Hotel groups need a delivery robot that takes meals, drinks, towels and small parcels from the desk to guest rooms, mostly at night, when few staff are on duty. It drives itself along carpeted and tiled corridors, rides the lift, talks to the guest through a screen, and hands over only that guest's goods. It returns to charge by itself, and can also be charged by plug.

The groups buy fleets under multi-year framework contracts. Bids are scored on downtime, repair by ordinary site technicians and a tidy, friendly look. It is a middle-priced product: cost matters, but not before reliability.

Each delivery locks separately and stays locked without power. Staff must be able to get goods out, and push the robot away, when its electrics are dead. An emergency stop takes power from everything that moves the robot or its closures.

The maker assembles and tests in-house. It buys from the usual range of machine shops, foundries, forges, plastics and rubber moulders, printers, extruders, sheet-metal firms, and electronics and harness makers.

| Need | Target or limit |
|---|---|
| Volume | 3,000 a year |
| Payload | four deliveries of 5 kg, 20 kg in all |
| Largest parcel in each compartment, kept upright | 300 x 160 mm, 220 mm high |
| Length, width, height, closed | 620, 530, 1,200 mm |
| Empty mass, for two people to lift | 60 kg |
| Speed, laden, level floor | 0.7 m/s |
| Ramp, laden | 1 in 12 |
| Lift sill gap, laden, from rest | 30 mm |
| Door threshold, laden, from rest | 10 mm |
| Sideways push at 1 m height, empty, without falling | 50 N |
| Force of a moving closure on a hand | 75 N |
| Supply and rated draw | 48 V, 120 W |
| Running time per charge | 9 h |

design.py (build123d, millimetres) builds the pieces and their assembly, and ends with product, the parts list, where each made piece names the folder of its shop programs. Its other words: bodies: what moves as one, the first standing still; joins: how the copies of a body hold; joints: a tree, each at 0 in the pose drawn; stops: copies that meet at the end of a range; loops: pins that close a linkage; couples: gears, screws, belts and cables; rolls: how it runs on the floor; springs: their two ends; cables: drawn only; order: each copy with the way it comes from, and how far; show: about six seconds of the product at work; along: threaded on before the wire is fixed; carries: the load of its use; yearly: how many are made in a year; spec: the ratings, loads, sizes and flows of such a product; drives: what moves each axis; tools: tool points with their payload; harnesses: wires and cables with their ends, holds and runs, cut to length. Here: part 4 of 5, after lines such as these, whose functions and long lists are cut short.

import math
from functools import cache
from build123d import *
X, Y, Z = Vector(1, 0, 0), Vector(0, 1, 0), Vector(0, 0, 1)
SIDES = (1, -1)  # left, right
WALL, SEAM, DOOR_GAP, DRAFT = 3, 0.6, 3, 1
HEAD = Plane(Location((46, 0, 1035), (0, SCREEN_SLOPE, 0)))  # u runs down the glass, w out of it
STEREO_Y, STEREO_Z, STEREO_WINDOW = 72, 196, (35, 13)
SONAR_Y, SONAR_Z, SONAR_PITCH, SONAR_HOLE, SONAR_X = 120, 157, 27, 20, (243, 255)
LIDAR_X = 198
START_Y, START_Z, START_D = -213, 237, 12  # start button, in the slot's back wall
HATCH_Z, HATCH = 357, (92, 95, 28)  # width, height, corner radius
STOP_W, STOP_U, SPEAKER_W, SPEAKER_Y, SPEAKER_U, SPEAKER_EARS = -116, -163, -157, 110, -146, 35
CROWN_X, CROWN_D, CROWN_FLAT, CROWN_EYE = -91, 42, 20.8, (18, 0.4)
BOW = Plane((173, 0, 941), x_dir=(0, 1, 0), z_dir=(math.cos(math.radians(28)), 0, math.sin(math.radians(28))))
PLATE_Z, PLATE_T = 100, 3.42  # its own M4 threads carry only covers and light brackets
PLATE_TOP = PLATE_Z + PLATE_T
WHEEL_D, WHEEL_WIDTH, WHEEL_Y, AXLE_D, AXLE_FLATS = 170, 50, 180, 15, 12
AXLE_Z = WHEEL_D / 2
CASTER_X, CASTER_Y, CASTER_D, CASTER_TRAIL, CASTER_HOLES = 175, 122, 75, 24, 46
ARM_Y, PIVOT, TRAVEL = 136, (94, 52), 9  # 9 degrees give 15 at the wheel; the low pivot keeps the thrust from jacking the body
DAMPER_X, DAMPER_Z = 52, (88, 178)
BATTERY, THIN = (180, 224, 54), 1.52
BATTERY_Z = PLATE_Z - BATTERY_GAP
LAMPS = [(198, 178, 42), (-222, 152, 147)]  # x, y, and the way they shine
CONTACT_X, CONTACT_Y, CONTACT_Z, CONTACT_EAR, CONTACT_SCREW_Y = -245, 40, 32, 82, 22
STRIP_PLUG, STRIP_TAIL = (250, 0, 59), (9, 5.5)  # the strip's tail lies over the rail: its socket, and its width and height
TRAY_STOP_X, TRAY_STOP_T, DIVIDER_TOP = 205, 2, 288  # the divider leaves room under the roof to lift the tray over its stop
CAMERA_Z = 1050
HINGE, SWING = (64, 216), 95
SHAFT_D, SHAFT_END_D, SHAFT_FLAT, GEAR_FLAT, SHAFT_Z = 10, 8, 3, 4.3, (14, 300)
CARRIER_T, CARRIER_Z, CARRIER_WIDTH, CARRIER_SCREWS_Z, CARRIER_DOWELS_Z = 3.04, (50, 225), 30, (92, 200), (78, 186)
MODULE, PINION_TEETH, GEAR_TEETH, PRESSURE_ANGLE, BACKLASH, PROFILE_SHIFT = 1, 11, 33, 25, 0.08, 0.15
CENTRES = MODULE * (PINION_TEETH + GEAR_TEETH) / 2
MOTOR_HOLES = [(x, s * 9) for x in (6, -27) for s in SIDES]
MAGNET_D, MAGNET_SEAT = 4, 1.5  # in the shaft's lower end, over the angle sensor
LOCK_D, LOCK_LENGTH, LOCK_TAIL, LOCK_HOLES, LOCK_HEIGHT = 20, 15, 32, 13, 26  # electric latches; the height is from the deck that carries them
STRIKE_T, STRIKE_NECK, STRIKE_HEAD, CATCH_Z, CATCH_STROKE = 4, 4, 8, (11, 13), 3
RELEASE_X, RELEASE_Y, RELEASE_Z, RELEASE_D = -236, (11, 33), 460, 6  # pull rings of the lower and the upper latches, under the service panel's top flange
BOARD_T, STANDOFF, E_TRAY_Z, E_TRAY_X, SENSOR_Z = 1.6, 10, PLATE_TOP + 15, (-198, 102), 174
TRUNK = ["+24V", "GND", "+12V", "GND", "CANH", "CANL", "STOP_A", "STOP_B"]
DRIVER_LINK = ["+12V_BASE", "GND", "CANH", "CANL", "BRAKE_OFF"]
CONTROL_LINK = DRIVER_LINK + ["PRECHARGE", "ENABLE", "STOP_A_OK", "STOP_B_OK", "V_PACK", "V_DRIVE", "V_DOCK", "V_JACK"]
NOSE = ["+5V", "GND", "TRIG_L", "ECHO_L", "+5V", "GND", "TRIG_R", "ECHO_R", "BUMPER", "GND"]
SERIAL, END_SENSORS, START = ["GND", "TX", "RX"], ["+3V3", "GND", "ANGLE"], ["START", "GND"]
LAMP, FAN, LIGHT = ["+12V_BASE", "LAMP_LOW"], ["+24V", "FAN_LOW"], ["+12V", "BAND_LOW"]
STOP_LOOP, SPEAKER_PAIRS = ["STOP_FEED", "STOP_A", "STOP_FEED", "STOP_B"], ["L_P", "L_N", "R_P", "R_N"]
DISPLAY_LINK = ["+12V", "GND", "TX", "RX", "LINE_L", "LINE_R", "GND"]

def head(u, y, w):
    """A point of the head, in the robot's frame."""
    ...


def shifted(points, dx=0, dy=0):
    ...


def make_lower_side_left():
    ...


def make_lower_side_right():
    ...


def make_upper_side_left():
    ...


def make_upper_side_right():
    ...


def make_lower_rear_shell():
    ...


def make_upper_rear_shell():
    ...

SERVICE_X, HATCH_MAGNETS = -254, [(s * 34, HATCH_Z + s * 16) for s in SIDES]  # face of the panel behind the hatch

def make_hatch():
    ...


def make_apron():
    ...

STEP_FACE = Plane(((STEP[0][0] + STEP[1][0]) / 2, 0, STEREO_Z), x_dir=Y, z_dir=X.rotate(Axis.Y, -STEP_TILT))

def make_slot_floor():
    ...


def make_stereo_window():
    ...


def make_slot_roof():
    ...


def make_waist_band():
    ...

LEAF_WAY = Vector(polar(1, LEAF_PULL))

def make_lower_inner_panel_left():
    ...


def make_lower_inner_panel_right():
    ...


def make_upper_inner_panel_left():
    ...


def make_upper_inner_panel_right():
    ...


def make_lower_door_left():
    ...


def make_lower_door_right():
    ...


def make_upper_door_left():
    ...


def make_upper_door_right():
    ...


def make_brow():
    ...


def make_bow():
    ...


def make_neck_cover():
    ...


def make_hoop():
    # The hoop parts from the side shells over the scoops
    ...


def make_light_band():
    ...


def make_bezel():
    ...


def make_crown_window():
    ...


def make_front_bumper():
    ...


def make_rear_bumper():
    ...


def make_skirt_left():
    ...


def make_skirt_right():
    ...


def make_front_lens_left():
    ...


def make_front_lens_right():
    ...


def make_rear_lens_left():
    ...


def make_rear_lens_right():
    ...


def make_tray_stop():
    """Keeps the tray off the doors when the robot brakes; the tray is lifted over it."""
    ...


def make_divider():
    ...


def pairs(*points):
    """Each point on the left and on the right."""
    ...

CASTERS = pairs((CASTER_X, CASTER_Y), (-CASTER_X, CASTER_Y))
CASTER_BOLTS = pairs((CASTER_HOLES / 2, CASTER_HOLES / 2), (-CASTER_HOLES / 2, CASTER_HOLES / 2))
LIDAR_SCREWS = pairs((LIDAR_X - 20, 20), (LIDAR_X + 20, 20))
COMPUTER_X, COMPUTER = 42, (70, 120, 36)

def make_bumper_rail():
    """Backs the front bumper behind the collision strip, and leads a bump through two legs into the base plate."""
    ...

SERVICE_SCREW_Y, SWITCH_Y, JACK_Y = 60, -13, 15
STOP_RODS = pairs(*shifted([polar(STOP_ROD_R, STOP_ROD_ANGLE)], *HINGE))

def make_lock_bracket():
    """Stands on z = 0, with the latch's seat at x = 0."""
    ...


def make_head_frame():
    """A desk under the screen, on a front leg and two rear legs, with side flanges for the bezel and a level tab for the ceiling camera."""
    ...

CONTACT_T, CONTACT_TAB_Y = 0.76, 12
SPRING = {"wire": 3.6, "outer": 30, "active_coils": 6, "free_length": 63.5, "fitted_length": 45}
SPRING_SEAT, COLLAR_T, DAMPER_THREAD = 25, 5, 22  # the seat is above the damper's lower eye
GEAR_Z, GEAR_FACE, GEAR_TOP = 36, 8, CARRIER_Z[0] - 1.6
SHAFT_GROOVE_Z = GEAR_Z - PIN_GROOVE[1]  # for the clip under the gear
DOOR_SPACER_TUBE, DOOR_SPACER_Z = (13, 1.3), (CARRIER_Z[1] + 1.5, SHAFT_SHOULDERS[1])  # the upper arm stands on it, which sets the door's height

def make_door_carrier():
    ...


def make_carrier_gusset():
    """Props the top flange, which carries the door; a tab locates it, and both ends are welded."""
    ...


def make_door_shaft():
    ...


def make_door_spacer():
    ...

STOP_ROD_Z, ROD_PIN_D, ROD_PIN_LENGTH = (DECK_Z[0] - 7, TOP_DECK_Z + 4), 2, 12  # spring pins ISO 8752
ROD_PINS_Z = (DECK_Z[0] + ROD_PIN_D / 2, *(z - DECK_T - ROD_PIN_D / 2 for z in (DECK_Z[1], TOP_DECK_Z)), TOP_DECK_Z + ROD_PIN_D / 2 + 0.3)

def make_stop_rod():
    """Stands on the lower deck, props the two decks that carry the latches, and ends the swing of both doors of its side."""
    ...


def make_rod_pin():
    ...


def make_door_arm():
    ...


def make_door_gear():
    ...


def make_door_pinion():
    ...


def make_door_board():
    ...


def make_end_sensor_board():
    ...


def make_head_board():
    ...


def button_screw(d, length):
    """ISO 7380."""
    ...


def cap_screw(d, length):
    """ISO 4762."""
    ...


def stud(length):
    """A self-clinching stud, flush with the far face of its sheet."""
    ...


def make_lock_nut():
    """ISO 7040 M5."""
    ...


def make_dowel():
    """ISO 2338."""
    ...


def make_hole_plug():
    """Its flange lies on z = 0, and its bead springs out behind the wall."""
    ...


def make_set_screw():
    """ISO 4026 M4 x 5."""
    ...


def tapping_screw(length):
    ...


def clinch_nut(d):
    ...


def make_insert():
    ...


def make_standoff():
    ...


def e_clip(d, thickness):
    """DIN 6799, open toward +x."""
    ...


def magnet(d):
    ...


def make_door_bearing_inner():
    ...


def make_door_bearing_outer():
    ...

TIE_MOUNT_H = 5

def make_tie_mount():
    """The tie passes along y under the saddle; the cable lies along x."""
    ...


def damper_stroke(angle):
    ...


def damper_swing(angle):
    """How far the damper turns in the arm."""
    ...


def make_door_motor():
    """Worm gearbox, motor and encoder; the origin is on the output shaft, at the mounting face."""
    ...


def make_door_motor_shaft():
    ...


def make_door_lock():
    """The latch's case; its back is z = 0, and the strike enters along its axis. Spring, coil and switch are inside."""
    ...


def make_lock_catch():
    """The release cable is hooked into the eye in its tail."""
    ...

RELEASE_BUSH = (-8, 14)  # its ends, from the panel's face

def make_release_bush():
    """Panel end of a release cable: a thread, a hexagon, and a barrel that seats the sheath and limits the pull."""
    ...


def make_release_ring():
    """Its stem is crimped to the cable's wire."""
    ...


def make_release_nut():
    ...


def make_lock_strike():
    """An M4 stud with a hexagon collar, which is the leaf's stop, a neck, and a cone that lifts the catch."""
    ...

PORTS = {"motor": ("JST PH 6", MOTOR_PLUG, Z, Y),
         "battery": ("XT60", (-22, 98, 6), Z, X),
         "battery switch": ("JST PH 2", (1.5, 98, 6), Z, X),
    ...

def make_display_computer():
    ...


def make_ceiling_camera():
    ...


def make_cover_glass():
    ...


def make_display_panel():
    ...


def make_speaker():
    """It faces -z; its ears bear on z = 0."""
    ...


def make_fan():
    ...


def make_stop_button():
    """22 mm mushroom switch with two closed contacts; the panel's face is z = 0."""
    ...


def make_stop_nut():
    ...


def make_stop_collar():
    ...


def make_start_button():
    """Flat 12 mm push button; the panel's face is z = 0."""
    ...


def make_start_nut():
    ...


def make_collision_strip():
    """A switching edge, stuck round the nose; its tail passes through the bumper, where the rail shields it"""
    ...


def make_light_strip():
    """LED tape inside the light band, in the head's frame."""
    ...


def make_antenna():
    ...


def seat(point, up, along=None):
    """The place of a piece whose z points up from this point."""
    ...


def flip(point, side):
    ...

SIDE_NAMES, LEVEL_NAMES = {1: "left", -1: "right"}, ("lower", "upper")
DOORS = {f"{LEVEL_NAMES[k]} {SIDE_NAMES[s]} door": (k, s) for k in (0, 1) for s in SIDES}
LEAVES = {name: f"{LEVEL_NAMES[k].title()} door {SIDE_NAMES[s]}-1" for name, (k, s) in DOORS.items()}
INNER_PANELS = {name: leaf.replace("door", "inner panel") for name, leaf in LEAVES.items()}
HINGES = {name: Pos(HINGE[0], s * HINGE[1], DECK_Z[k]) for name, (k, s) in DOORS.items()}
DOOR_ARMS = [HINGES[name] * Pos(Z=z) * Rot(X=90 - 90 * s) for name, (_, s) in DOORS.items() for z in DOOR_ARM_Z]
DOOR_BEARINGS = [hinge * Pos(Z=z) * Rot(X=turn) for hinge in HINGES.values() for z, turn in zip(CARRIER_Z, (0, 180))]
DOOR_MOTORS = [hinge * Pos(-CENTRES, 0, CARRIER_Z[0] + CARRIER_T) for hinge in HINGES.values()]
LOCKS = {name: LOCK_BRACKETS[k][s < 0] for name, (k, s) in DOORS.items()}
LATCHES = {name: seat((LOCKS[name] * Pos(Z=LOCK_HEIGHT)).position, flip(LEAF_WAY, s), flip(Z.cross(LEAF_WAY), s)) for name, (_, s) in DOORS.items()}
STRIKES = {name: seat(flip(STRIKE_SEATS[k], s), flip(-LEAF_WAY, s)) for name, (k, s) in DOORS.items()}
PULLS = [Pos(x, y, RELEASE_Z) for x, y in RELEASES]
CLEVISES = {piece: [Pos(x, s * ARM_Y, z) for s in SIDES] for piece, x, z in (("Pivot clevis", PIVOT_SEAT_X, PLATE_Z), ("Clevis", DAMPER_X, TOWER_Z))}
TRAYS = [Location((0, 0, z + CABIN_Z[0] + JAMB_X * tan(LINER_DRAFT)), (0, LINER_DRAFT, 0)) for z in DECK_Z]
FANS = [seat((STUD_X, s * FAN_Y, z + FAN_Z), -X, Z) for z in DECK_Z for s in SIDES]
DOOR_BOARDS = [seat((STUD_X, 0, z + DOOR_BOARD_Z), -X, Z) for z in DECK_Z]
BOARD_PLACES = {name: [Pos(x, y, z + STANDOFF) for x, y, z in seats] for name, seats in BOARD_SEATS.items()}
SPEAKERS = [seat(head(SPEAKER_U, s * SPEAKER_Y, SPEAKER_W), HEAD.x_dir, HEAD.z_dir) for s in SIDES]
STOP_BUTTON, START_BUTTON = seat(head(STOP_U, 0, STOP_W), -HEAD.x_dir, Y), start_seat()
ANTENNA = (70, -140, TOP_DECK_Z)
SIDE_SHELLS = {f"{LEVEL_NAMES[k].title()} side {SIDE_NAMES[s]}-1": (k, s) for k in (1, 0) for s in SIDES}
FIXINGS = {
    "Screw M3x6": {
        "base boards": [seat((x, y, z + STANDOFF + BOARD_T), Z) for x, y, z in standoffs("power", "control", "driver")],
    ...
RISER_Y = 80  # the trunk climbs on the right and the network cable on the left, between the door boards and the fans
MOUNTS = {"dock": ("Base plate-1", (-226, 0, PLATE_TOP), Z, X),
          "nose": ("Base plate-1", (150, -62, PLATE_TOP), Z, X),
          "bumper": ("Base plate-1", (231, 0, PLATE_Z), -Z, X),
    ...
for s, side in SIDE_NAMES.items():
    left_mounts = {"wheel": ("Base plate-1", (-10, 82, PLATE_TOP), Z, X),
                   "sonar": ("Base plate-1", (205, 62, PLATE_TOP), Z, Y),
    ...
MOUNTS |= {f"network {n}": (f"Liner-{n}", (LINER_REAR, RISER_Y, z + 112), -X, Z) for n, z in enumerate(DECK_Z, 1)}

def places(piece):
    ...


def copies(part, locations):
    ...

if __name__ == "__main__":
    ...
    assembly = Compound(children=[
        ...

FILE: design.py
        *copies(make_tray_stop(), [p * Pos(X=TRAY_STOP_X) for p in TRAYS]),  # Tray stop
        *copies(make_hole_plug(), places("Hole plug")),  # Hole plug
        *copies(make_divider(), [p * Rot(X=90) for p in TRAYS]),  # Divider
        *copies(make_fan(), FANS),  # Fan
        *copies(make_door_board(), DOOR_BOARDS),  # Door board
        *copies(make_end_sensor_board(), BOARD_PLACES["end"]),  # End sensor board
        *copies(make_door_carrier(), HINGES.values()),  # Door carrier
        *copies(make_carrier_gusset(), [hinge * Pos(Y=CARRIER_T / 2) * Rot(X=90) for hinge in HINGES.values()]),  # Carrier gusset
        *copies(make_door_bearing_inner(), DOOR_BEARINGS),  # Door bearing inner
        *copies(make_door_bearing_outer(), DOOR_BEARINGS),  # Door bearing outer
        *copies(make_door_shaft(), HINGES.values()),  # Door shaft
        *copies(e_clip(8, 1), [hinge * Pos(Z=SHAFT_GROOVE_Z + 0.1) * Rot(Z=90) for hinge in HINGES.values()]),  # Shaft clip
        *copies(make_door_spacer(), [hinge * Pos(Z=DOOR_SPACER_Z[0]) for hinge in HINGES.values()]),  # Door spacer
        *copies(make_door_gear(), [hinge * Pos(Z=GEAR_Z) for hinge in HINGES.values()]),  # Door gear
        *copies(make_door_pinion(), [hinge * Pos(-CENTRES, 0, GEAR_Z - 0.5) for hinge in HINGES.values()]),  # Door pinion
        *copies(make_door_motor(), DOOR_MOTORS),  # Door motor
        *copies(make_door_motor_shaft(), DOOR_MOTORS),  # Door motor shaft
        *copies(make_door_arm(), DOOR_ARMS),  # Door arm
        *copies(magnet(MAGNET_D), [hinge * seat((0, 0, SHAFT_Z[0] + MAGNET_SEAT), -Z) for hinge in HINGES.values()]),  # Door magnet
        *copies(make_stop_rod(), [Pos(x, y) for x, y in STOP_RODS]),  # Stop rod
        *copies(make_rod_pin(), [Pos(x - ROD_PIN_LENGTH / 2, y, z) * Rot(Y=90) for z in ROD_PINS_Z for x, y in STOP_RODS]),  # Rod pin
        *copies(make_lock_bracket(), LOCKS.values()),  # Lock bracket
        *copies(make_door_lock(), LATCHES.values()),  # Door lock
        *copies(make_lock_catch(), LATCHES.values()),  # Lock catch
        *copies(make_lock_strike(), STRIKES.values()),  # Lock strike
        *copies(make_release_bush(), PULLS),  # Release bush
        *copies(make_release_ring(), PULLS),  # Release ring
        *copies(make_release_nut(), PULLS),  # Release nut
        Location() * make_lower_door_left(),  # Lower door left
        Location() * make_lower_door_right(),  # Lower door right
        Location() * make_upper_door_left(),  # Upper door left
        Location() * make_upper_door_right(),  # Upper door right
        Location() * make_lower_inner_panel_left(),  # Lower inner panel left
        Location() * make_lower_inner_panel_right(),  # Lower inner panel right
        Location() * make_upper_inner_panel_left(),  # Upper inner panel left
        Location() * make_upper_inner_panel_right(),  # Upper inner panel right
        Location() * make_head_frame(),  # Head frame
        BOARD_PLACES["head"][0] * make_head_board(),  # Head board
        BOARD_PLACES["head"][1] * make_display_computer(),  # Display computer
        Pos(ANTENNA) * make_antenna(),  # Antenna
        Pos(CROWN_X, 0, CAMERA_Z) * make_ceiling_camera(),  # Ceiling camera
        *copies(make_speaker(), SPEAKERS),  # Speaker
        STOP_BUTTON * make_stop_button(),  # Stop button
        STOP_BUTTON * make_stop_collar(),  # Stop collar
        STOP_BUTTON * make_stop_nut(),  # Stop nut
        Location() * make_slot_floor(),  # Slot floor
        START_BUTTON * make_start_button(),  # Start button
        START_BUTTON * make_start_nut(),  # Start nut
        *copies(make_stereo_window(), [STEP_FACE.location * Pos(s * STEREO_Y, 1.2, -WALL - 1.1) for s in SIDES]),  # Stereo window
        Location() * make_slot_roof(),  # Slot roof
        Location() * make_waist_band(),  # Waist band
        Location() * make_apron(),  # Apron
        Location() * make_lower_side_left(),  # Lower side left
        Location() * make_lower_side_right(),  # Lower side right
        Location() * make_upper_side_left(),  # Upper side left
        Location() * make_upper_side_right(),  # Upper side right
        Location() * make_lower_rear_shell(),  # Lower rear shell
        Location() * make_upper_rear_shell(),  # Upper rear shell
        Location() * make_hatch(),  # Hatch
        *copies(magnet(8), [seat((SERVICE_X, y, z), -X) for y, z in HATCH_MAGNETS]),  # Hatch magnet
        Location() * make_neck_cover(),  # Neck cover
        Location() * make_hoop(),  # Hoop
        HEAD.location * make_light_band(),  # Light band
        HEAD.location * make_light_strip(),  # Light strip
        Location() * make_bezel(),  # Bezel
        Location() * make_crown_window(),  # Crown window
        HEAD.location * make_cover_glass(),  # Cover glass
        HEAD.location * make_display_panel(),  # Display panel
        Location() * make_brow(),  # Brow
        BOW.location * make_bow(),  # Bow
        Location() * make_front_bumper(),  # Front bumper
        Location() * make_bumper_rail(),  # Bumper rail
        Location() * make_rear_bumper(),  # Rear bumper
        Location() * make_skirt_left(),  # Skirt left
        Location() * make_skirt_right(),  # Skirt right
        Location() * make_collision_strip(),  # Collision strip
        Location() * make_front_lens_left(),  # Front lens left
        Location() * make_front_lens_right(),  # Front lens right
        Location() * make_rear_lens_left(),  # Rear lens left
        Location() * make_rear_lens_right(),  # Rear lens right
        *copies(make_tie_mount(), [seat(*place) for _, *place in MOUNTS.values()]),  # Tie mount
        *copies(button_screw(3, 6), places("Screw M3x6")),  # Screw M3x6
        *copies(button_screw(3, 8), places("Screw M3x8")),  # Screw M3x8
        *copies(button_screw(4, 6), places("Screw M4x6")),  # Screw M4x6
        *copies(button_screw(4, 8), places("Screw M4x8")),  # Screw M4x8
        *copies(button_screw(4, 12), places("Screw M4x12")),  # Screw M4x12
        *copies(button_screw(4, 16), places("Screw M4x16")),  # Screw M4x16
        *copies(button_screw(4, 25), places("Screw M4x25")),  # Screw M4x25
        *copies(button_screw(5, 25), places("Screw M5x25")),  # Screw M5x25
        *copies(button_screw(6, 10), places("Screw M6x10")),  # Screw M6x10
        *copies(button_screw(6, 12), places("Screw M6x12")),  # Screw M6x12
        *copies(cap_screw(6, 20), places("Clamp screw")),  # Clamp screw
        *copies(cap_screw(4, 70), places("Spacer screw")),  # Spacer screw
        *copies(stud(12), places("Short stud")),  # Short stud
        *copies(stud(15), places("Long stud")),  # Long stud
        *copies(make_lock_nut(), places("Lock nut")),  # Lock nut
        *copies(make_set_screw(), places("Set screw")),  # Set screw
        *copies(make_dowel(), places("Dowel")),  # Dowel
        *copies(tapping_screw(9.5), places("Short tapping screw")),  # Short tapping screw
        *copies(tapping_screw(19), places("Long tapping screw")),  # Long tapping screw
        *copies(make_insert(), places("Insert")),  # Insert
        *copies(clinch_nut(4), places("Clinch nut M4")),  # Clinch nut M4
        *copies(clinch_nut(5), places("Clinch nut M5")),  # Clinch nut M5
        *copies(make_standoff(), places("Standoff")),  # Standoff
    ])


# ---------------------------------------------------------------- Pieces

def made(material, finish, *names):
    return {name: {"folder": name.lower().replace(" ", "_"), "material": material, "finish": finish} for name in names}


def bought(what, finish, material, grams, threads=()):
    return {"bought": what, "finish": finish, "material": material, "grams": grams, **({"threads": list(threads)} if threads else {})}


def threads(points, d, pitch, z0, z1, male=False):
    return [{"male": male, "d": d, "pitch": pitch, "from": [x, y, z0], "to": [x, y, z1]} for x, y in points]


HUB_MOTOR = "brushless hub motor 48 V 150 W, 170 mm tyre, with Hall sensors, encoder and two sealed 6002 bearings"
CASTER, DAMPER = "twin-wheel swivel castor 75 mm, 50 kg", "coil-over damper, 90 mm between eyes, 16 mm stroke"
GEARMOTOR, DOOR_BEARING = "DC motor 24 V 8 W with worm gear 200:1, 20 rpm, slip clutch 0.7 Nm and Hall encoder", "flanged ball bearing F6900 10x22x6"
LATCH = "solenoid cabinet latch 24 V 6 W, locked without power, holds 500 N, with latched switch, release eye, cable stirrup and lead"
RELEASE = "Bowden release cable 3 mm, cut to length, with pull ring and M6 panel bush"
DISPLAY = "touch display 11.6 inch 1920x1080 12 V 6 W, two-channel LVDS and USB touch on one 40-way socket, with cover glass and bonding tape"

PIECES = {
    **made("ABS", "white plastic", "Lower side left", "Lower side right", "Upper side left", "Upper side right", "Lower rear shell", "Upper rear shell",
           "Hatch", "Apron", "Slot floor", "Slot roof", "Lower door left", "Lower door right", "Upper door left", "Upper door right", "Neck cover",
           "Hoop", "Bezel", "Liner", "Lower inner panel left", "Lower inner panel right", "Upper inner panel left", "Upper inner panel right"),
    **made("ABS", "black plastic", "Waist band", "Brow", "Bow", "Front bumper", "Rear bumper", "Skirt left", "Skirt right"),
    **made("ABS V0", "black plastic", "Contact block"),
    **made("ABS", "#d2d2d4 plastic", "Tray"),
    **made("ABS", "#dcdccd plastic", "Divider"),
    **made("PC", "#9c9aac plastic", "Light band"),
    **made("PC", "#232c48 plastic", "Front lens left", "Front lens right", "Rear lens left", "Rear lens right"),
    **made("PC", "#15151a plastic", "Crown window", "Stereo window"),
    **made("mild steel S235", "black paint", "Base plate", "Tower"),
    **made("mild steel S235", "zinc steel", "Door carrier", "Carrier gusset", "Deck spacer"),
    **made("structural steel S355", "zinc steel", "Axle clamp", "Clevis", "Pivot clevis", "Lock bracket"),

    **made("galvanised steel DX51D", "zinc steel", "Deck", "Battery tray", "Sensor bracket", "Service panel"),
    **made("aluminium 5052-H32", "aluminium", "Top deck", "Head frame", "Electronics tray", "Bumper rail"),
    **made("aluminium 6063-T6", "aluminium", "Front post", "Rear post", "Door spacer"),
    **made("aluminium 6061-T6", "aluminium", "Suspension arm", "Door arm"),
    **made("free-cutting steel 11SMnPb30", "zinc steel", "Pillar", "Stiffener", "Cross bar", "Top bar", "Stop rod"),
    **made("free-cutting steel 11SMnPb30", "blackened steel", "Door shaft"),
    **made("cold-heading steel C10C", "zinc steel", "Clevis pin", "Eye pin"),
    **made("sintered steel", "steel", "Door gear", "Door pinion"),
    **made("spring steel", "blackened steel", "Suspension spring"),
    **made("brass C260", "nickel", "Charging contact"),
    **made("rubber EPDM", "black rubber", "Sonar sleeve", "Tray stop"),
    **made("foam", "black foam", "Rear liner pad", "Front liner pad", "Battery pad"),
    **made("FR4", "green", "Power board", "Control board", "Wheel driver board", "Door board", "End sensor board", "Head board"),
    "Hub stator": bought(HUB_MOTOR, "steel", "steel", 1300),
    "Hub rotor": bought(HUB_MOTOR, "dark grey paint", "aluminium", 1050),
    "Hub bearing inner": bought(HUB_MOTOR, "steel", "steel", 10),
    "Hub bearing outer": bought(HUB_MOTOR, "steel", "steel", 20),
    "Tyre": bought(HUB_MOTOR, "black rubber", "rubber", 620),
    "Caster plate": bought(CASTER, "zinc steel", "steel", 190, threads(CASTER_BOLTS, 6, 1, PLATE_Z, PLATE_Z - 7)),
    "Caster fork": bought(CASTER, "black plastic", "PA6", 90),
    "Caster wheels": bought(CASTER, "#3a3a3c plastic", "PA6", 190),
    "Damper body": bought(DAMPER, "black paint", "aluminium", 45, threads([(0, 0)], DAMPER_THREAD, 1, 19, 40, True)),
    "Preload collar": bought("preload ring M22x1 for a coil-over damper", "aluminium", "aluminium", 5, threads([(0, 0)], DAMPER_THREAD, 1, -COLLAR_T, 0)),
    "Damper rod": bought(DAMPER, "chrome", "steel", 60),
    "Door motor": bought(GEARMOTOR, "zinc steel", "steel", 160, threads(MOTOR_HOLES, 3, 0.5, 0, 7)),
    "Door motor shaft": bought(GEARMOTOR, "steel", "steel", 20),
    "Door bearing inner": bought(DOOR_BEARING, "steel", "steel", 4),
    "Door bearing outer": bought(DOOR_BEARING, "steel", "steel", 9),
    "Door lock": bought(LATCH, "zinc steel", "steel", 40, threads([(s * LOCK_HOLES / 2, 0) for s in SIDES], 3, 0.5, 0, 6)),
    "Lock catch": bought(LATCH, "steel", "steel", 10),
    "Lock strike": bought("strike pin of the cabinet latch, with M4 stud", "zinc steel", "steel", 7, threads([(0, 0)], 4, 0.7, 0, -6, True)),
    "Release bush": bought(RELEASE, "nickel", "brass", 6.5, threads([(0, 0)], RELEASE_D, 1, 0, RELEASE_BUSH[0], True)),
    "Release ring": bought(RELEASE, "zinc steel", "steel", 5),
    "Release nut": bought(RELEASE, "nickel", "brass", 1.5, threads([(0, 0)], RELEASE_D, 1, -THIN, -THIN - 3)),
    "Hole plug": bought("rubber blanking plug for a 12 mm hole", "white rubber", "rubber", 0.4),
    "Bush": bought("flanged plain bush 10x12x9", "bronze", "bronze", 5),
    "Battery": bought("lithium-ion battery 48 V 12 Ah with protection board, thermistor, 15 A fuse and switch input", "#2a5caa plastic", "ABS", 4000),
    "Navigation computer": bought("fanless computer 12 V 15 W", "black paint", "aluminium", 420),
    "Display computer": bought("single-board computer 12 V 8 W with Wi-Fi and 4G", "#1d5c3a plastic", "FR4", 110),
    "Lidar": bought("lidar 270 degrees 20 m, 12 V 3 W", "black plastic", "PC", 190, threads(shifted(LIDAR_SCREWS, -LIDAR_X), 3, 0.5, 0, 8)),
    "Stereo camera": bought("stereo depth camera 120 degrees, USB 5 V 2 W", "black paint", "aluminium", 70, threads(pairs((0, 18)), 3, 0.5, 0, 8)),
    "Ceiling camera": bought("infrared camera module 120 degrees, USB 5 V 1 W", "black plastic", "ABS", 25, threads(pairs((0, 12)), 3, 0.5, 0, 8)),
    "Sonar": bought("ultrasonic ranging unit 5 V 0.1 W, LVTTL signals", "black plastic", "ABS", 20),
    "Collision strip": bought("switching edge 20 mm with 8k2 end-of-line resistor, tail and socket", "black rubber", "rubber", 45),
    "Cover glass": bought(DISPLAY, "#0b0b0d plastic", "glass", 220),
    "Display panel": bought(DISPLAY, "#2c3c9c plastic", "glass", 480),
    "Speaker": bought("loudspeaker 56 mm 8 ohm 3 W", "black paint", "steel", 55),
    "Fan": bought("fan 60x60x10 24 V 1 W", "black plastic", "PBT", 25),
    "Light strip": bought("LED tape 12 V 2 W", "white plastic", "polyimide", 10),
    "Corner lamp": bought("LED module 12 V 0.5 W", "white plastic", "PC", 6),
    "Antenna": bought("antenna 850-930 MHz with adhesive foot and lead", "black plastic", "ABS", 12),
    "Stop button": bought("emergency stop switch 22 mm, two closed contacts 24 V 3 A", "#c0201a plastic", "PA6", 45, threads([(0, 0)], 22, 1, 0, -12, True)),
    "Stop nut": bought("panel nut M22x1", "black plastic", "PA6", 3, threads([(0, 0)], 22, 1, -WALL, -WALL - 5)),
    "Stop collar": bought("yellow backing ring for a 22 mm stop switch", "#e0b020 plastic", "ABS", 2),
    "Start button": bought("momentary push button 12 mm, 24 V 1 A, with lead", "steel", "steel", 7, threads([(0, 0)], START_D, 0.75, 0, -11, True)),
    "Start nut": bought("panel nut M12x0.75", "nickel", "brass", 1.5, threads([(0, 0)], START_D, 0.75, -WALL, -WALL - 2.5)),
    "Tie mount": bought("self-adhesive cable tie mount 12 x 12", "white plastic", "ABS", 0.4),
    "Main switch": {"bought": "SWITCH rocker"},
    "Charge socket": {"bought": "JACK 5.5x2.1"},
    "Socket nut": {"bought": "ISO4035 M8x1"},
    "Buffer": {"bought": "FOOT 16x6"},
    "Door magnet": bought("NdFeB magnet 4x3, magnetised across its diameter", "nickel", "steel", 0.3),
    "Hatch magnet": {"bought": "MAGNET 8x3"},
    "Pin clip": {"bought": "DIN6799 8"},
    "Shaft clip": {"bought": "DIN6799 8"},
    "Rod pin": bought("slotted spring pin ISO 8752 2x12", "blackened steel", "spring steel", 0.2),
    "Axle clip": {"bought": "DIN6799 10"},
    "Dowel": {"bought": "ISO2338 3x24"},
    **{name: {"bought": name.replace("Screw", "ISO7380")} for name in FIXINGS if name.startswith("Screw")},
    "Clamp screw": {"bought": "ISO4762 M6x20"},
    "Spacer screw": {"bought": "ISO4762 M4x70"},
    "Short stud": {"bought": "STUD M5x12"},
    "Long stud": {"bought": "STUD M5x15"},
    "Lock nut": {"bought": "ISO7040 M5"},
    "Set screw": {"bought": "ISO4026 M4x5"},
    "Short tapping screw": {"bought": "TAPPING 2.9x9.5"},
    "Long tapping screw": {"bought": "TAPPING 2.9x19"},
    "Insert": {"bought": "INSERT M4x6"},
    "Clinch nut M4": {"bought": "CLINCH M4"},
    "Clinch nut M5": {"bought": "CLINCH M5"},
    "Standoff": {"bought": "STANDOFF M3x10"},
}


# ---------------------------------------------------------------- Bodies, joints and drives

def some(piece, *numbers):
    return [f"{piece}-{n}" for n in numbers]


def each(n, *pieces):
    return [f"{piece}-{n}" for piece in pieces]


def two(n, *pieces):
    """The two copies that belong to the n-th wheel, door or cabin."""
    return [name for piece in pieces for name in some(piece, 2 * n - 1, 2 * n)]


def fixings(piece, job):
    """The copies that do this job, each with its place."""
    jobs = list(FIXINGS[piece])
    first = 1 + sum(len(FIXINGS[piece][other]) for other in jobs[:jobs.index(job)])
    return {f"{piece}-{first + k}": place for k, place in enumerate(FIXINGS[piece][job])}


def hinge(name, on, at, axis, **more):
    return {"name": name, "type": "hinge", "on": on, "moves": name, "at": list(at), "axis": list(axis), **more}


bodies, joints, stops, loops, springs, couples, drives = {"chassis": []}, [], [], [], [], [], []
# Inserts are knurled and melted in, nuts, studs and standoffs are clinched, and plugs hold by a bead
PRESSED = ("Insert", "Clinch nut M4", "Clinch nut M5", "Short stud", "Long stud", "Standoff", "Hole plug")
joins = [[name, host, "press"] for piece in PRESSED for host in FIXINGS[piece] for name in fixings(piece, host)]

for n, s in enumerate(SIDES, 1):
    side, y = SIDE_NAMES[s], s * ARM_Y
    arm, wheel, damper, plunger = (f"{side} {name}" for name in ("suspension", "wheel", "damper", "damper rod"))
    bodies[arm] = [*each(n, "Suspension arm", "Hub stator", "Axle clamp", "Axle clip", "Eye pin"), *two(n, "Bush", "Hub bearing inner"), f"Pin clip-{4 + n}",
                   *fixings("Clamp screw", side)]
    bodies[wheel] = each(n, "Hub rotor", "Tyre") + two(n, "Hub bearing outer")
    bodies[damper] = each(n, "Damper body", "Preload collar", "Suspension spring")
    bodies[plunger] = each(n, "Damper rod")
    joints += [hinge(arm, "chassis", (PIVOT[0], y, PIVOT[1]), Y, range=[-TRAVEL, TRAVEL], holds_by="load"),
               hinge(wheel, arm, (0, s * WHEEL_Y, AXLE_Z), Y),
               hinge(damper, arm, (DAMPER_X, y, DAMPER_Z[0]), Y, range=[damper_swing(TRAVEL), damper_swing(-TRAVEL)]),
               {"name": plunger, "type": "slide", "on": damper, "moves": plunger, "at": [DAMPER_X, y, DAMPER_Z[0] + 50], "axis": list(Z),
                "range": [damper_stroke(TRAVEL), damper_stroke(-TRAVEL)]}]
    loops.append({"between": [plunger, "chassis"], "at": [DAMPER_X, y, DAMPER_Z[1]], "axis": list(Y)})
    stops += [{"joint": arm, "at": TRAVEL, "between": each(n, "Suspension arm", "Buffer")}, {"joint": arm, "at": -TRAVEL, "between": each(n, "Damper rod", "Damper body")}]
    springs.append({"copy": f"Suspension spring-{n}", "from": [damper, [DAMPER_X, y, DAMPER_Z[0] + SPRING_SEAT]],
                    "to": [plunger, [DAMPER_X, y, DAMPER_Z[0] + SPRING_SEAT + SPRING["fitted_length"]]]})
    drives.append({"joint": wheel, "by": each(n, "Hub stator", "Hub rotor"), "rated": 5, "peak": 13, "speed": 540})
    joins += [[bush, f"Suspension arm-{n}", "press"] for bush in two(n, "Bush")]
    joins += [[f"Buffer-{n}", "Base plate-1", "glue"], [f"Charging contact-{n}", "Contact block-1", "glue"], [f"Stereo window-{n}", "Slot floor-1", "glue"],
              [f"Hatch magnet-{n}", "Hatch-1", "glue"], [f"Hatch magnet-{n}", "Service panel-1", "magnet"],
              [f"Front lens {side}-1", "Front bumper-1", "glue"], [f"Rear lens {side}-1", "Rear bumper-1", "glue"]]
    joins += [[sleeve, host, "press"] for sleeve in two(n, "Sonar sleeve") for host in ("Apron-1", f"Sonar-{n}")]

CASTER_NAMES = [f"{end} {side} caster" for end in ("front", "rear") for side in SIDE_NAMES.values()]
for n, (name, (x, y)) in enumerate(zip(CASTER_NAMES, CASTERS), 1):
    bodies[name], bodies[f"{name} wheels"] = each(n, "Caster fork"), each(n, "Caster wheels")
    joints += [hinge(name, "chassis", (x, y, 84), Z), hinge(f"{name} wheels", name, (x - CASTER_TRAIL, y, CASTER_D / 2), Y)]
    joins.append([f"Corner lamp-{n}", "Base plate-1", "glue"])

# A spring holds each latch's catch behind the strike, with or without power; a pulse frees it.
# With dead electrics, staff take the four screws out of the lower rear shell and pull that door's ring.
# The latch's switch says shut and locked. The sensor under the shaft reads the leaf's own angle, past the slip clutch: the controller ends the swing by it,
# and reverses a leaf that lags. The clutch passes 2.1 Nm at the leaf: 64 N at most in the hinge gap, 8 N at the free edge.
# A push on the open leaf goes through both arms into the stop rod.
for n, (name, (k, s)) in enumerate(DOORS.items(), 1):
    at, latch, release = HINGES[name].position + Z * CARRIER_Z[0], f"{name} latch", f"{name} release"
    bodies[name] = [LEAVES[name], INNER_PANELS[name], *each(n, "Door shaft", "Door gear", "Door magnet", "Shaft clip", "Door spacer", "Lock strike"),
                    *two(n, "Door arm", "Door bearing inner"), *fixings("Set screw", name), *fixings("Screw M4x16", name),
                    *fixings("Insert", LEAVES[name]), *fixings("Insert", INNER_PANELS[name])]
    bodies[f"{name} motor"], bodies[latch], bodies[release] = each(n, "Door motor shaft", "Door pinion"), each(n, "Lock catch"), each(n, "Release ring")
    joints += [{"name": latch, "type": "slide", "on": "chassis", "moves": latch, "at": list((LATCHES[name] * Pos(17, 0, CATCH_Z[0])).position),
                "axis": list(LATCHES[name].x_axis.direction), "range": [0, CATCH_STROKE]},
               {"name": release, "type": "slide", "on": "chassis", "moves": release, "at": list(PULLS[n - 1].position), "axis": [0, 0, -1], "range": [0, CATCH_STROKE]},
               hinge(name, "chassis", at, Z * s, range=[0, SWING], after={latch: CATCH_STROKE}), hinge(f"{name} motor", "chassis", at - X * CENTRES + Z * 10, Z * s)]
    stops += [{"joint": name, "at": 0, "between": each(n, "Lock strike", "Door lock")},
              *({"joint": name, "at": SWING, "between": [arm, f"Stop rod-{1 + (s < 0)}"]} for arm in two(n, "Door arm"))]
    couples += [{"follows": f"{name} motor", "drive": name, "ratio": -GEAR_TEETH / PINION_TEETH, "between": each(n, "Door pinion", "Door gear")},
                {"follows": release, "drive": latch, "ratio": 1, "cable": True}]
    drives += [{"joint": name, "by": each(n, "Door motor", "Door motor shaft"), "rated": 1.5, "peak": 2, "speed": 40},
               {"joint": latch, "by": each(n, "Door lock", "Lock catch"), "rated": 3, "peak": 5, "speed": 60}]
    joins += [[*each(n, "Door pinion", "Door motor shaft"), "glue"], [*each(n, "Door magnet", "Door shaft"), "glue"],  # the pinion's flat carries the torque
              [INNER_PANELS[name], LEAVES[name], "glue"], [*each(n, "Carrier gusset", "Door carrier"), "weld"]]
    joins += [[outer, f"Door carrier-{n}", "press"] for outer in two(n, "Door bearing outer")]
    joins += [[dowel, f"Front post-{1 + (s < 0)}", "press"] for dowel in fixings("Dowel", name)]
joins += [[pin, host, "press"] for n in (1, 2, 3, 4) for pin, host in zip(two(n, "Rod pin"), two(1, "Stop rod"))]
joins += [[dowel, host, "press"] for deck in two(1, "Deck") for dowel, host in zip(fixings("Dowel", deck), two(1, "Front post", "Rear post"))]

# Pads, buffers, tie mounts, strips, antenna and cover glass are stuck on with adhesive tape
for n in (1, 2):
    joins += [[*each(n, "Rear liner pad", "Deck"), "glue"], [*each(n, "Front liner pad", "Deck"), "glue"],
              [f"Battery pad-{n}", "Battery tray-1", "glue"], [f"Battery pad-{n + 2}", "Base plate-1", "glue"],
              [*each(n, "Tray stop", "Liner"), "glue"], [*each(n, "Tray", "Liner"), "rests"], [*each(n, "Divider", "Tray"), "rests"]]
joins += [[f"{a}-1", f"{b}-1", "glue"] for a, b in (("Collision strip", "Front bumper"), ("Light band", "Hoop"), ("Light strip", "Light band"),
                                                    ("Crown window", "Bezel"), ("Cover glass", "Bezel"), ("Bow", "Brow"), ("Antenna", "Top deck"))]
joins.append(["Main switch-1", "Service panel-1", "snap"])
MOUNT_COPIES = {name: f"Tie mount-{n}" for n, name in enumerate(MOUNTS, 1)}
joins += [[copy, MOUNTS[name][0], "glue"] for name, copy in MOUNT_COPIES.items()]


# ---------------------------------------------------------------- Order of assembly

def put(names, way=None, travel=30):
    """The way is the direction that it comes from, or a list of moves from its place outward."""
    step = {"put": [names] if isinstance(names, str) else list(names)}
    if isinstance(way, list):
        return {**step, "path": way}
    return step if way is None else {**step, "from": [round(v, 4) + 0.0 for v in way], "travel": travel}


def fasten(piece, job, travel=12, back=1):
    """One step for each direction from which the fasteners of a job go in."""
    ways = {}
    for name, place in fixings(piece, job).items():
        ways.setdefault(tuple(round(back * v, 4) + 0.0 for v in place.z_axis.direction), []).append(name)
    return [put(names, way, travel) for way, names in ways.items()]


def from_cabin(piece, job, travel):
    """Screws that go in through a cabin's mouth."""
    screws = fixings(piece, job)
    back = next(iter(screws.values())).z_axis.direction * travel
    return put(screws, [[round(v, 2) + 0.0 for v in back], [450, 0, 0]])


def stick_mounts(host):
    ways = {}
    for name, (on, _, up, _) in MOUNTS.items():
        if on == host:
            ways.setdefault(tuple(up), []).append(MOUNT_COPIES[name])
    return [put(names, way, 10) for way, names in ways.items()]


def group(name, steps, way, travel=30):
    """Built on the bench, and then put in as one."""
    return [{"group": name, "steps": steps}, put(f"@{name}", way, travel)]


def suspension_steps(n, s):
    side, (pivot, top) = SIDE_NAMES[s], (2 * n - 1, 2 * n)
    strut = [put(each(n, "Damper body", "Damper rod")), put(f"Suspension spring-{n}", -Z, 90), put(f"Preload collar-{n}", -Z, 40)]
    clevises = [step for name in each(n, *CLEVISES) for step in group(f"studded {name}", [put(name), *fasten("Long stud", name, 16, -1)], Z, 40)]
    return group(f"{side} wheel unit", [
        put(f"Suspension arm-{n}"), put(f"Bush-{pivot}", Y), put(f"Bush-{top}", -Y), *group(f"{side} strut", strut, Z, 40),
        put(f"Eye pin-{n}", Y * s, 40), put(f"Pin clip-{4 + n}", -X), *clevises, put(two(n, "Clevis pin"), Y * s, 40), put(two(n, "Pin clip"), -X),
        put(each(n, "Hub stator", "Hub rotor", "Tyre") + two(n, "Hub bearing inner", "Hub bearing outer"), Y * s, 60),
        put(f"Axle clip-{n}", -X, 20), put(f"Axle clamp-{n}", -Z), *fasten("Clamp screw", side, 25)], -Z, 130)


def lock_steps(level):
    steps = []
    for n, (name, (k, s)) in enumerate(DOORS.items(), 1):
        if k == level:
            bench = [put(f"Lock bracket-{n}"), put(each(n, "Door lock", "Lock catch"), flip(LEAF_WAY, s)), *fasten("Screw M3x8", f"{name} lock")]
            steps += group(f"{name} lock", bench, LOCKS[name].z_axis.direction) + fasten("Screw M4x8", f"{name} bracket")
    return steps


def deck_steps(n, under, bars):
    deck = f"Deck-{n}"
    trim = group(f"trim {n}", [put(under), *fasten("Insert", under)], -Z, 40)
    return [put(deck), *fasten("Clinch nut M5", deck), *fasten("Clinch nut M4", deck), *stick_mounts(deck), *fasten("Standoff", deck, 15, -1),
            put(bars, -Z), *fasten("Screw M4x12", deck, 15), *trim, *fasten("Screw M4x8", deck), put(two(n, "End sensor board"), Z), *fasten("Screw M3x6", deck)]


def cabin_steps(n):
    liner = f"Liner-{n}"
    steps = [put(liner), *fasten("Insert", liner), *stick_mounts(liner), put(f"Tray stop-{n}", Z), put([*two(n, "Fan"), f"Door board-{n}"], -X),
             *fasten("Long tapping screw", liner, 20), *fasten("Short tapping screw", liner)]
    return [put(each(n, "Rear liner pad", "Front liner pad"), Z), *group(f"cabin {n}", steps, [[0, 0, 6], [450, 0, 0]]), *fasten("Screw M4x25", liner, 30),
            put(f"Tray-{n}", [[1, 0, 5], [450, 0, 0]])]


def divider_steps(n):
    """The divider stays out of the driver's way until the shells are screwed on."""
    return [*fasten("Hole plug", f"Liner-{n}"), put(f"Divider-{n}", [[0, 0, 6], [450, 0, 0]])]


def door_steps(n, name):
    low, high = 2 * n - 1, 2 * n
    motor = [put(each(n, "Door motor", "Door motor shaft"), Z, 30), *fasten("Screw M3x8", name), put(f"Door pinion-{n}", -Z)]
    return group(f"{name} unit", [
        put(f"Door carrier-{n}"), put(f"Carrier gusset-{n}", -Z, 10), *fasten("Clinch nut M5", f"Door carrier-{n}"),
        put(each(low, "Door bearing inner", "Door bearing outer"), -Z), put(each(high, "Door bearing inner", "Door bearing outer"), Z), *motor,
        put(f"Door shaft-{n}", Z, 230), put(f"Door spacer-{n}", Z, 80), put(f"Door gear-{n}", -Z, 40), put(f"Shaft clip-{n}", -Y, 14),
        put(f"Door arm-{low}", -Z), put(f"Door arm-{high}", Z), *fasten("Set screw", name), put(f"Door magnet-{n}", -Z),
    ], Y * DOORS[name][1], 260) + fasten("Dowel", name, 30, -1) + fasten("Screw M5x25", name, 30)


def leaf_steps(side):
    """Both leaves of one side."""
    out, steps, screws = flip(LEAF_WAY, side), [], []
    for n, (name, (_, s)) in enumerate(DOORS.items(), 1):
        if s == side:
            bench = [put(LEAVES[name]), *fasten("Insert", LEAVES[name]), put(INNER_PANELS[name], -out), *fasten("Insert", INNER_PANELS[name]), put(f"Lock strike-{n}", -out, 12)]
            steps += group(f"{name} leaf", bench, out, 80)
            steps[-1]["aside"] = {f"Lock catch-{n}": list(LATCHES[name].x_axis.direction * CATCH_STROKE)}
            screws += fixings("Screw M4x16", name)
    return [*steps, put(screws, -out, 15)]


order = [
    put("Base plate-1"), *fasten("Short stud", "Base plate-1", 16, -1), *fasten("Long stud", "Base plate-1", 16, -1), *stick_mounts("Base plate-1"),
    put(two(1, "Buffer") + two(2, "Battery pad") + some("Corner lamp", 1, 2, 3, 4), -Z),
    *suspension_steps(1, 1), *suspension_steps(2, -1), *fasten("Lock nut", "pivots"), put(two(1, "Tower"), Z, 120), *fasten("Lock nut", "towers"),
    *[put(each(n, "Caster plate", "Caster fork", "Caster wheels"), -Z, 60) for n in (1, 2, 3, 4)], *fasten("Screw M6x10", "casters"),
    put(some("Pillar", 1, 2, 3, 4), Z), *fasten("Screw M6x12", "pillar feet", 15),
    *group("contacts", [put("Contact block-1"), put(two(1, "Charging contact"), -Z), *fasten("Short tapping screw", "contacts")], -Z, 40), *fasten("Screw M4x8", "contacts"),
    *group("battery", [put("Battery tray-1"), put(two(1, "Battery pad"), Z, 70), put("Battery-1", Z, 70)], -Z, 100),
    *fasten("Lock nut", "battery", 70),
    *group("electronics", [put("Electronics tray-1"), *fasten("Standoff", "Electronics tray-1", 15, -1), *fasten("Clinch nut M4", "Electronics tray-1"),
                           *stick_mounts("Electronics tray-1"), put(["Power board-1", "Control board-1", "Navigation computer-1", *two(1, "Wheel driver board")], Z),
                           *fasten("Screw M3x6", "base boards"), *fasten("Screw M4x6", "computer")], Z, 180),
    *fasten("Screw M4x6", "electronics"),
    *group("sensors", [put("Sensor bracket-1"), put(["Lidar-1", *two(1, "Stereo camera")], Z), *fasten("Screw M3x6", "sensors")], Z, 60), *fasten("Screw M4x6", "sensors"),
    *group("slot floor", [put("Slot floor-1"), put(two(1, "Stereo window"), -X, 20), put("Start button-1", START_BUTTON.z_axis.direction),
                          put("Start nut-1", -START_BUTTON.z_axis.direction)], Z, 100), *fasten("Screw M4x8", "slot floor", 20),
    put(two(1, "Deck spacer"), Z, 60), *group("lower deck", deck_steps(1, "Slot roof-1", two(1, "Stiffener")), Z, 40),
    *fasten("Screw M6x12", "pillar heads", 15), *fasten("Spacer screw", "Deck-1", 75),
    put("Front post-1", Y), put("Front post-2", -Y), put(two(1, "Rear post"), -X), *fasten("Dowel", "Deck-1", 30, -1), *fasten("Screw M5x25", "Deck-1", 30),
    *group("service", [put("Service panel-1"), put(["Main switch-1", "Charge socket-1"], -X), put("Socket nut-1", X, 20), *stick_mounts("Service panel-1"),
                       *(put(each(n, "Release bush", "Release ring", "Release nut"), X) for n in (1, 2, 3, 4))], -X, 40),
    *fasten("Screw M4x6", "service"),
    *cabin_steps(1), *group("middle deck", deck_steps(2, "Waist band-1", two(2, "Stiffener") + ["Cross bar-1"]) + lock_steps(0), Z, 300),
    *fasten("Dowel", "Deck-2", 30, -1), *fasten("Screw M5x25", "Deck-2", 30), *cabin_steps(2),
    *group("head", [
        put("Head frame-1"), *fasten("Clinch nut M4", "Head frame-1"), put("Ceiling camera-1", Z), *fasten("Screw M3x6", "camera"),
        *group("brow", [put("Brow-1"), *fasten("Insert", "Brow-1")], X, 40), *fasten("Screw M4x8", "brow"),
        *group("neck", [put("Neck cover-1"), *fasten("Insert", "Neck cover-1"), put(two(1, "Speaker"), HEAD.x_dir), *fasten("Short tapping screw", "speakers"),
                        put("Stop collar-1", -HEAD.x_dir), put("Stop button-1", -HEAD.x_dir, 60), put("Stop nut-1", HEAD.x_dir, 40)], -HEAD.x_dir, 300), *fasten("Screw M4x8", "neck"),
        *group("top deck", [put("Top deck-1"), *fasten("Clinch nut M5", "Top deck-1"), *fasten("Clinch nut M4", "Top deck-1"), *fasten("Standoff", "Top deck-1", 15, -1),
                            put("Top bar-1", Z), *fasten("Screw M4x12", "top bar", 15),
                            put(["Head board-1", "Display computer-1", "Antenna-1"], Z), *fasten("Screw M3x6", "head boards"), *stick_mounts("Top deck-1"),
                            *lock_steps(1)], -Z, 80),
        *fasten("Screw M4x8", "head feet")], Z, 120), *fasten("Screw M5x25", "Top deck-1", 30),
    *[step for n, name in enumerate(DOORS, 1) for step in door_steps(n, name)],
    put(two(1, "Stop rod"), Z, 660), put(two(1, "Rod pin"), X, 14), put(two(2, "Rod pin"), -X, 14), put(some("Rod pin", 5, 6, 7, 8), X, 14),
    *group("hoop", [put("Light band-1"), put("Light strip-1", HEAD.z_dir), put("Hoop-1", HEAD.z_dir)], HEAD.z_dir, 80), *fasten("Screw M4x8", "hoop"),
    *group("bezel", [put("Bezel-1"), put("Crown window-1", HEAD.z_dir), put(["Cover glass-1", "Display panel-1"], HEAD.z_dir)], HEAD.z_dir, 60),
    *fasten("Screw M4x8", "bezel"),
    *[step for name, (k, s) in SIDE_SHELLS.items()
      for step in (*group(name[:-2], [put(name), *fasten("Insert", name)], Y * s, 80), *fasten("Screw M4x25", name, 28), from_cabin("Screw M4x25", f"{name} front", 90))],
    *fasten("Screw M4x8", "arch lugs"), *fasten("Screw M4x8", "side lugs"),
    *group("apron", [put("Apron-1"), put(some("Sonar sleeve", 1, 2, 3, 4), X, 40), put(two(1, "Sonar"), -X)], X, 160), *fasten("Screw M4x8", "apron lugs"),
    *group("upper rear", [put("Upper rear shell-1"), *fasten("Insert", "Upper rear shell-1")], -X, 90), from_cabin("Screw M4x25", "Upper rear shell-1", 90),
    put("Lower rear shell-1", -X, 90), *fasten("Screw M4x12", "rear shell", 80),
    *group("hatch", [put("Hatch-1"), put(two(1, "Hatch magnet"), X)], -X, 40),
    put(["Skirt left-1", "Skirt right-1"], -Z, 70),
    *group("front bumper", [put("Front bumper-1"), put(["Front lens left-1", "Front lens right-1"], Z), put("Collision strip-1", X, 120)], -Z, 70),
    *group("rear bumper", [put("Rear bumper-1"), put(["Rear lens left-1", "Rear lens right-1"], Z)], [[0, 0, -9], [-9.5, 0, 0], [0, 0, -11], [-90, 0, 0]]),
    *fasten("Screw M4x8", "surround", 50),
    put("Bumper rail-1", -Z, 70), *fasten("Lock nut", "rail"), *divider_steps(1), *divider_steps(2),
    *leaf_steps(1), *leaf_steps(-1), put("Bow-1", BOW.z_dir),
]


# ---------------------------------------------------------------- Wiring
#
# +48V        battery, 12 Ah, behind a 10 A fuse; the main switch wakes its protection board. Dock and jack charge it through diodes and a 5 A fuse,
#             and each is sensed ahead of its diode
# +48V_DRIVE  through two relays in series, 8 A, each on its own contact of the stop button (trunk, head board), which so cuts wheels and doors.
#             A small third relay, on the second's contact, first charges the bus past it, through a resistor and a PTC fuse: either contact alone isolates.
#             The controller can hold them only while a latch on the control board is set. The stop button clears it, and so does the collision strip,
#             pressed or cut off from its end resistor; only the start button sets it again. A diode takes braking current back to the pack
#             each hub motor: its wheel driver, 3.2 A, and 10 A peak in the phases; Hall sensors, encoder and thermistor in the wheel harness
# BRAKE_OFF   12 V, 0.07 A, from the stop button's first contact, switched with the second relay, through control link and driver links. Without it each driver's
#             gates are shut and its relay shorts the phases, whatever its controller does. There is no friction brake, so staff can push the robot; it isn't parked on ramps
# +24V        converter behind the relays, 2.5 A fuse, up the trunk, 2 A with everything on. Each door board: two motors, 0.2 A at most, two fans,
#             and two latches, 0.25 A while they release
# +12V_BASE   converter, 3.15 A fuse: navigation computer (lidar, stereo cameras), control board (sonars, collision strip, start button, corner lamps), wheel drivers' logic
# +12V        converter, 2.5 A fuse, up the trunk: head board (speakers, light band, radio) and display computer (display, ceiling camera);
#             the door boards' logic with encoders, angle sensors and latch switches, which so watch the doors through a stop
# One CAN bus joins the control board, both wheel drivers, both door boards and the head board.

# Free lengths of each harness, from each end or hold to the next
LENGTHS = {"Battery": [150], "Control link": [100], "Computer supply": [195], "Computer link": [95], "Dock": [85, 70, 70], "Lidar": [105],
           "Front lamps": [145, 17, 105, 115, 140, 115], "Rear lamps": [185, 55, 90, 125, 90], "Nose": [220, 145, 75, 88, 36, 130, 120],
           "Charge jack": [190, 100], "Main switch": [210, 192, 110], "Lower trunk": [150, 135], "Middle trunk": [120, 150, 135],
           "Upper trunk": [120, 60, 140, 100], "Network": [180, 160, 90, 88, 150, 90, 88, 60, 170], "Display link": [120, 125], "Ceiling camera": [195],
           "Antenna": [65], "Stop button": [75, 130], "Speakers": [36, 50, 85, 105, 115], "Light band": [150], "Display": [145],
           "Drive supply left": [150], "Drive supply right": [75], "Driver link left": [70], "Driver link right": [110], "Start": [155, 110],
           "Wheel left": [265, 90, 55, 70], "Wheel right": [265, 90, 65, 45], "Stereo camera left": [105], "Stereo camera right": [105],
           **{name.capitalize(): [145, 150, 110, 145] for name in DOORS}, **{f"Fan {n}": [100] for n in (1, 2, 3, 4)},
           **{f"Lock {n}": [100, 190, 245, 145] if n < 3 else [120, 110, 240, 86] for n in (1, 2, 3, 4)}}
COLOURS = ["brown", "orange", "yellow", "green", "blue", "violet", "grey", "white"]


def plug(board, n):
    return {"board": board, "ref": f"J{n}"}


def end(on, by, at, out, row, **more):
    return {"on": on, "by": by, "at": list(at), "out": list(out), "row": list(row), **more}


def port(on, place, name):
    kind, at, out, row = PORTS[name]
    mouth = Plane(place * seat(at, out, row))
    return end(on, kind, mouth.origin, mouth.z_dir, mouth.x_dir)


def wires(nets, size, amps, to="b", pins=None):
    """Wires from these pins of end a to the pins of another end, in turn; signals carry next to nothing."""
    out = []
    for k, pin in enumerate(pins or range(1, len(nets) + 1), 1):
        net = nets[pin - 1]
        colour = "black" if net == "GND" else "red" if k == 1 or net == "BAT" or net[:4] == "+48V" else COLOURS[pin % 8]
        out.append([net, f"a.{pin}", f"{to}.{k}", f"{size} {colour}", amps if k <= 2 or net[0] == "+" or net == "GND" else 0.05])
    return out


def harness(name, after, ends, runs, wiring, d=3, cover=None, forks=()):
    """Runs name ends, tie mounts and forks, with points between them; d is the bundle's diameter."""
    lengths, holds, laid = iter(LENGTHS.get(name, ())), {fork: {"at": list(at), "along": list(along)} for fork, at, along in forks}, []
    for run in runs:
        via = []
        for stop in run[:-1]:
            via += [stop, next(lengths, 0)] if isinstance(stop, str) else [list(stop)]
        laid.append({"via": via + run[-1:], **({"cover": cover} if cover else {})})
        for mount in (stop for stop in run if isinstance(stop, str) and stop in MOUNTS):
            _, at, up, along = MOUNTS[mount]
            holds[mount] = {"tie": MOUNT_COPIES[mount], "at": list(Vector(at) + up * (TIE_MOUNT_H + d / 2)), "along": list(along)}
    content = {"cables": [{**wiring, "d": d, "from": "a", "to": "b"}]} if isinstance(wiring, dict) else {"wires": wiring}
    return {"name": name, "after": after, "ends": ends, "holds": holds, "runs": laid, **content}


def link(name, after, a, b, way, wiring, d=3, cover=None):
    return harness(name, after, {"a": a, "b": b}, [["a", *way, "b"]], wiring, d, cover)


def lamp_ends(n):
    x, y, _ = LAMPS[n - 1]
    return {side: end(lamp, "lead", (x, s * y, PLATE_TOP + 4), Z, X) for (s, side), lamp in zip(SIDE_NAMES.items(), two(n, "Corner lamp"))}


POWER, CONTROL, HEAD_BOARD = each(1, "Power board", "Control board", "Head board")
BATTERY_AT, COMPUTER_AT = ("Battery-1", Pos(Z=BATTERY_Z)), ("Navigation computer-1", Pos(COMPUTER_X, 0, E_TRAY_Z))
DISPLAY_AT = ("Display computer-1", BOARD_PLACES["head"][1])
LAMP_WIRES = wires(LAMP * 2, "AWG24", 0.05, "left", (1, 2)) + wires(LAMP * 2, "AWG24", 0.05, "right", (3, 4))
TRUNK_WIRES = wires(TRUNK, "AWG20", 2.2)[:4] + wires(TRUNK, "AWG24", 0.05)[4:]

harnesses = [
    link("Battery", "@electronics", plug(POWER, 1), port(*BATTERY_AT, "battery"), [(-65, 82, 185), (-24, 97, 155)], wires(["GND", "BAT"], "AWG14 silicone", 8)),
    link("Control link", "@electronics", plug(POWER, 7), plug(CONTROL, 1), [(-96, -48, 162)], wires(CONTROL_LINK, "AWG24", 0.4), cover="twisted"),
    link("Computer supply", "@electronics", plug(POWER, 6), port(*COMPUTER_AT, "computer supply"), [(-70, -58, 180), (20, -52, 186)], wires(DRIVER_LINK[:2], "AWG20", 1.8)),
    link("Computer link", "@electronics", plug(CONTROL, 4), port(*COMPUTER_AT, "computer serial"), [(15, -3, 176)], wires(SERIAL, "AWG26", 0.05), cover="twisted"),
    harness("Dock", "@electronics",
            {"a": {**plug(POWER, 2), "keyed": "red housing"},
             **{SIDE_NAMES[s]: end(f"Charging contact-{n}", "spade 6.3", (CONTACT_X, s * (CONTACT_TAB_Y - CONTACT_T / 2), CONTACT_Z + 14), Z, X) for n, s in enumerate(SIDES, 1)}},
            [["a", (-195, -2, 155), (-206, 0, 125), "dock"], *(["dock", (CONTACT_X, s * 6, 95), side] for s, side in SIDE_NAMES.items())],
            wires(["DOCK", "GND"], "AWG20", 2, "left", [1]) + wires(["DOCK", "GND"], "AWG20", 2, "right", [2])),
    harness("Front lamps", "@electronics", {"a": plug(CONTROL, 6), **lamp_ends(1)},
            [["a", (5, 25, 162), (70, 16, 160), "fork"], ["fork", "lamps", (110, 70, 118), "left front lamp", (170, 170, 125), "left"],
             ["fork", (93, -20, 123), (110, -70, 118), "right front lamp", (170, -170, 125), "right"]], LAMP_WIRES, 2.4, forks=[("fork", (92, 10, 134), -Z)]),
    harness("Rear lamps", "@electronics", {"a": plug(CONTROL, 7), **lamp_ends(2)},
            [["a", (-100, 34, 156), (-190, 36, 156), "fork"], *(["fork", f"{side} rear lamp", (-224, s * 135, 125), side] for s, side in SIDE_NAMES.items())],
            LAMP_WIRES, 2.4, forks=[("fork", (-222, 36, 130), -Z)]),
    link("Lidar", "@sensors", port(*COMPUTER_AT, "computer lidar"), port("Lidar-1", Pos(LIDAR_X, 0, SENSOR_Z), "lidar"), [],
         wires(["+12V_BASE", "GND", "TD_P", "TD_N", "RD_P", "RD_N"], "AWG26", 0.25), cover="twisted"),
    harness("Nose", "@sensors", {"a": plug(CONTROL, 5), "strip": end("Collision strip-1", "JST SM 2", STRIP_PLUG, Z, Y, after="@front bumper"),
                                 **{SIDE_NAMES[s]: port(f"Sonar-{n}", Pos(SONAR_X[0], s * SONAR_Y, SONAR_Z), "sonar") for n, s in enumerate(SIDES, 1)}},
            [["a", (5, -32, 164), (80, -28, 160), (112, -45, 122), "nose"], ["nose", (185, -110, 145), "right"], ["nose", (185, -82, 112), "right sonar"],
             ["right sonar", (203, -20, 101), "bumper", "strip"], ["right sonar", "left sonar", (195, 110, 140), "left"]],
            [wire for to, pins in (("left", (1, 2, 3, 4)), ("right", (5, 6, 7, 8)), ("strip", (9, 10))) for wire in wires(NOSE, "AWG26", 0.05, to, pins)], 4.4, "sleeve"),
    link("Start", "@lower deck", plug(CONTROL, 8),
         end("Start button-1", "lead", (START_BUTTON * Pos(Z=-16)).position, -START_BUTTON.z_axis.direction, START_BUTTON.x_axis.direction),
         [(-40, -70, 230), "start", (-62, -170, 240)], wires(START, "AWG26", 0.05), cover="twisted"),
    link("Charge jack", "@service", plug(POWER, 3), end("Charge socket-1", "solder", (SERVICE_X + 13, JACK_Y, HATCH_Z), X, Y, pitch=4),
         [(-200, 50, 200), (-218, 68, 268), "jack", (-218, 8, 310)], wires(["JACK", "GND"], "AWG20", 2), 4, "sleeve"),
    link("Main switch", "@service", port(*BATTERY_AT, "battery switch"), end("Main switch-1", "spade 4.8", (SERVICE_X + 17, SWITCH_Y, HATCH_Z), X, Y, pitch=7),
         [(-15, 100, 230), "switch under deck", (-175, 96, 256), (-195, 80, 283), "switch", (-196, -5, 315)], wires(["WAKE", "WAKE_BACK"], "AWG24", 0.05), 3, "sleeve"),
    link("Lower trunk", "@cabin 1", plug(POWER, 8), plug("Door board-1", 1), [(-182, -70, 220), "right deck 1", (-205, -70, 360)], TRUNK_WIRES, 6, "braid"),
    link("Middle trunk", "@cabin 2", plug("Door board-1", 2), plug("Door board-2", 1),
         [(-208, -62, 412), "right riser 1", "right deck 2", (-205, -70, 686)], TRUNK_WIRES, 6, "braid"),

    link("Upper trunk", "@head", plug("Door board-2", 2), plug(HEAD_BOARD, 1),
         [(-208, -62, 738), "right riser 2", "right neck", (-174, -RISER_Y, 916), "right head", (-78, -96, 962)], TRUNK_WIRES, 6, "braid"),
    link("Network", "@head", port(*COMPUTER_AT, "computer network"), port(*DISPLAY_AT, "display network"),
         [(40, 48, 240), "network under deck", (-165, 76, 250), "left deck 1", "network 1", "left riser 1", "left deck 2", "network 2", "left riser 2",
          "left neck", (-172, RISER_Y, 918)],
         {"kind": "Cat6 slim patch cable"}, 3.8),
    link("Display link", "@head", plug(HEAD_BOARD, 3), port(*DISPLAY_AT, "display link"), [(-8, -60, 948), "display link", (2, 85, 948)],
         wires(DISPLAY_LINK, "AWG24", 1.2), 4.4, "twisted"),
    link("Ceiling camera", "@head", port(*DISPLAY_AT, "display camera"), end("Ceiling camera-1", "lead", (CROWN_X, 17, CAMERA_Z + 4), Y, X), [(-75, 110, 1030)],
         {"kind": "USB cable", "amps": 0.2}),
    link("Antenna", "@head", {**plug(HEAD_BOARD, 6), "exit": list(X)}, end("Antenna-1", "lead", Vector(ANTENNA) + (-8, 0, 5), -X, Y), [], {"kind": "coax"}, 1.13),
    link("Stop button", "@head", plug(HEAD_BOARD, 2), end("Stop button-1", "spade 2.8", head(STOP_U + 36, 0, STOP_W), HEAD.x_dir, Y, pitch=4.2),
         [(-52, -72, 945), "stop", (-60, -5, 945)], wires(STOP_LOOP, "AWG24", 0.05), 3.2),
    harness("Speakers", "@head", {"a": plug(HEAD_BOARD, 4), **{side: port(f"Speaker-{n}", SPEAKERS[n - 1], "speaker") for n, side in enumerate(SIDE_NAMES.values(), 1)}},
            [["a", "fork"], ["fork", "right"], ["fork", "right speaker", "left speaker", (-100, 95, 945), "left"]],
            wires(SPEAKER_PAIRS, "AWG24", 0.4, "left", (1, 2)) + wires(SPEAKER_PAIRS, "AWG24", 0.4, "right", (3, 4)), 2.4, forks=[("fork", (-88, -122, 945), -X)]),
    link("Light band", "@hoop", plug(HEAD_BOARD, 5), end("Light strip-1", "lead", head(-74, -204.5, -57), HEAD.z_dir, HEAD.x_dir), [head(-74, -192, -42)],
         wires(LIGHT, "AWG26", 0.2)),
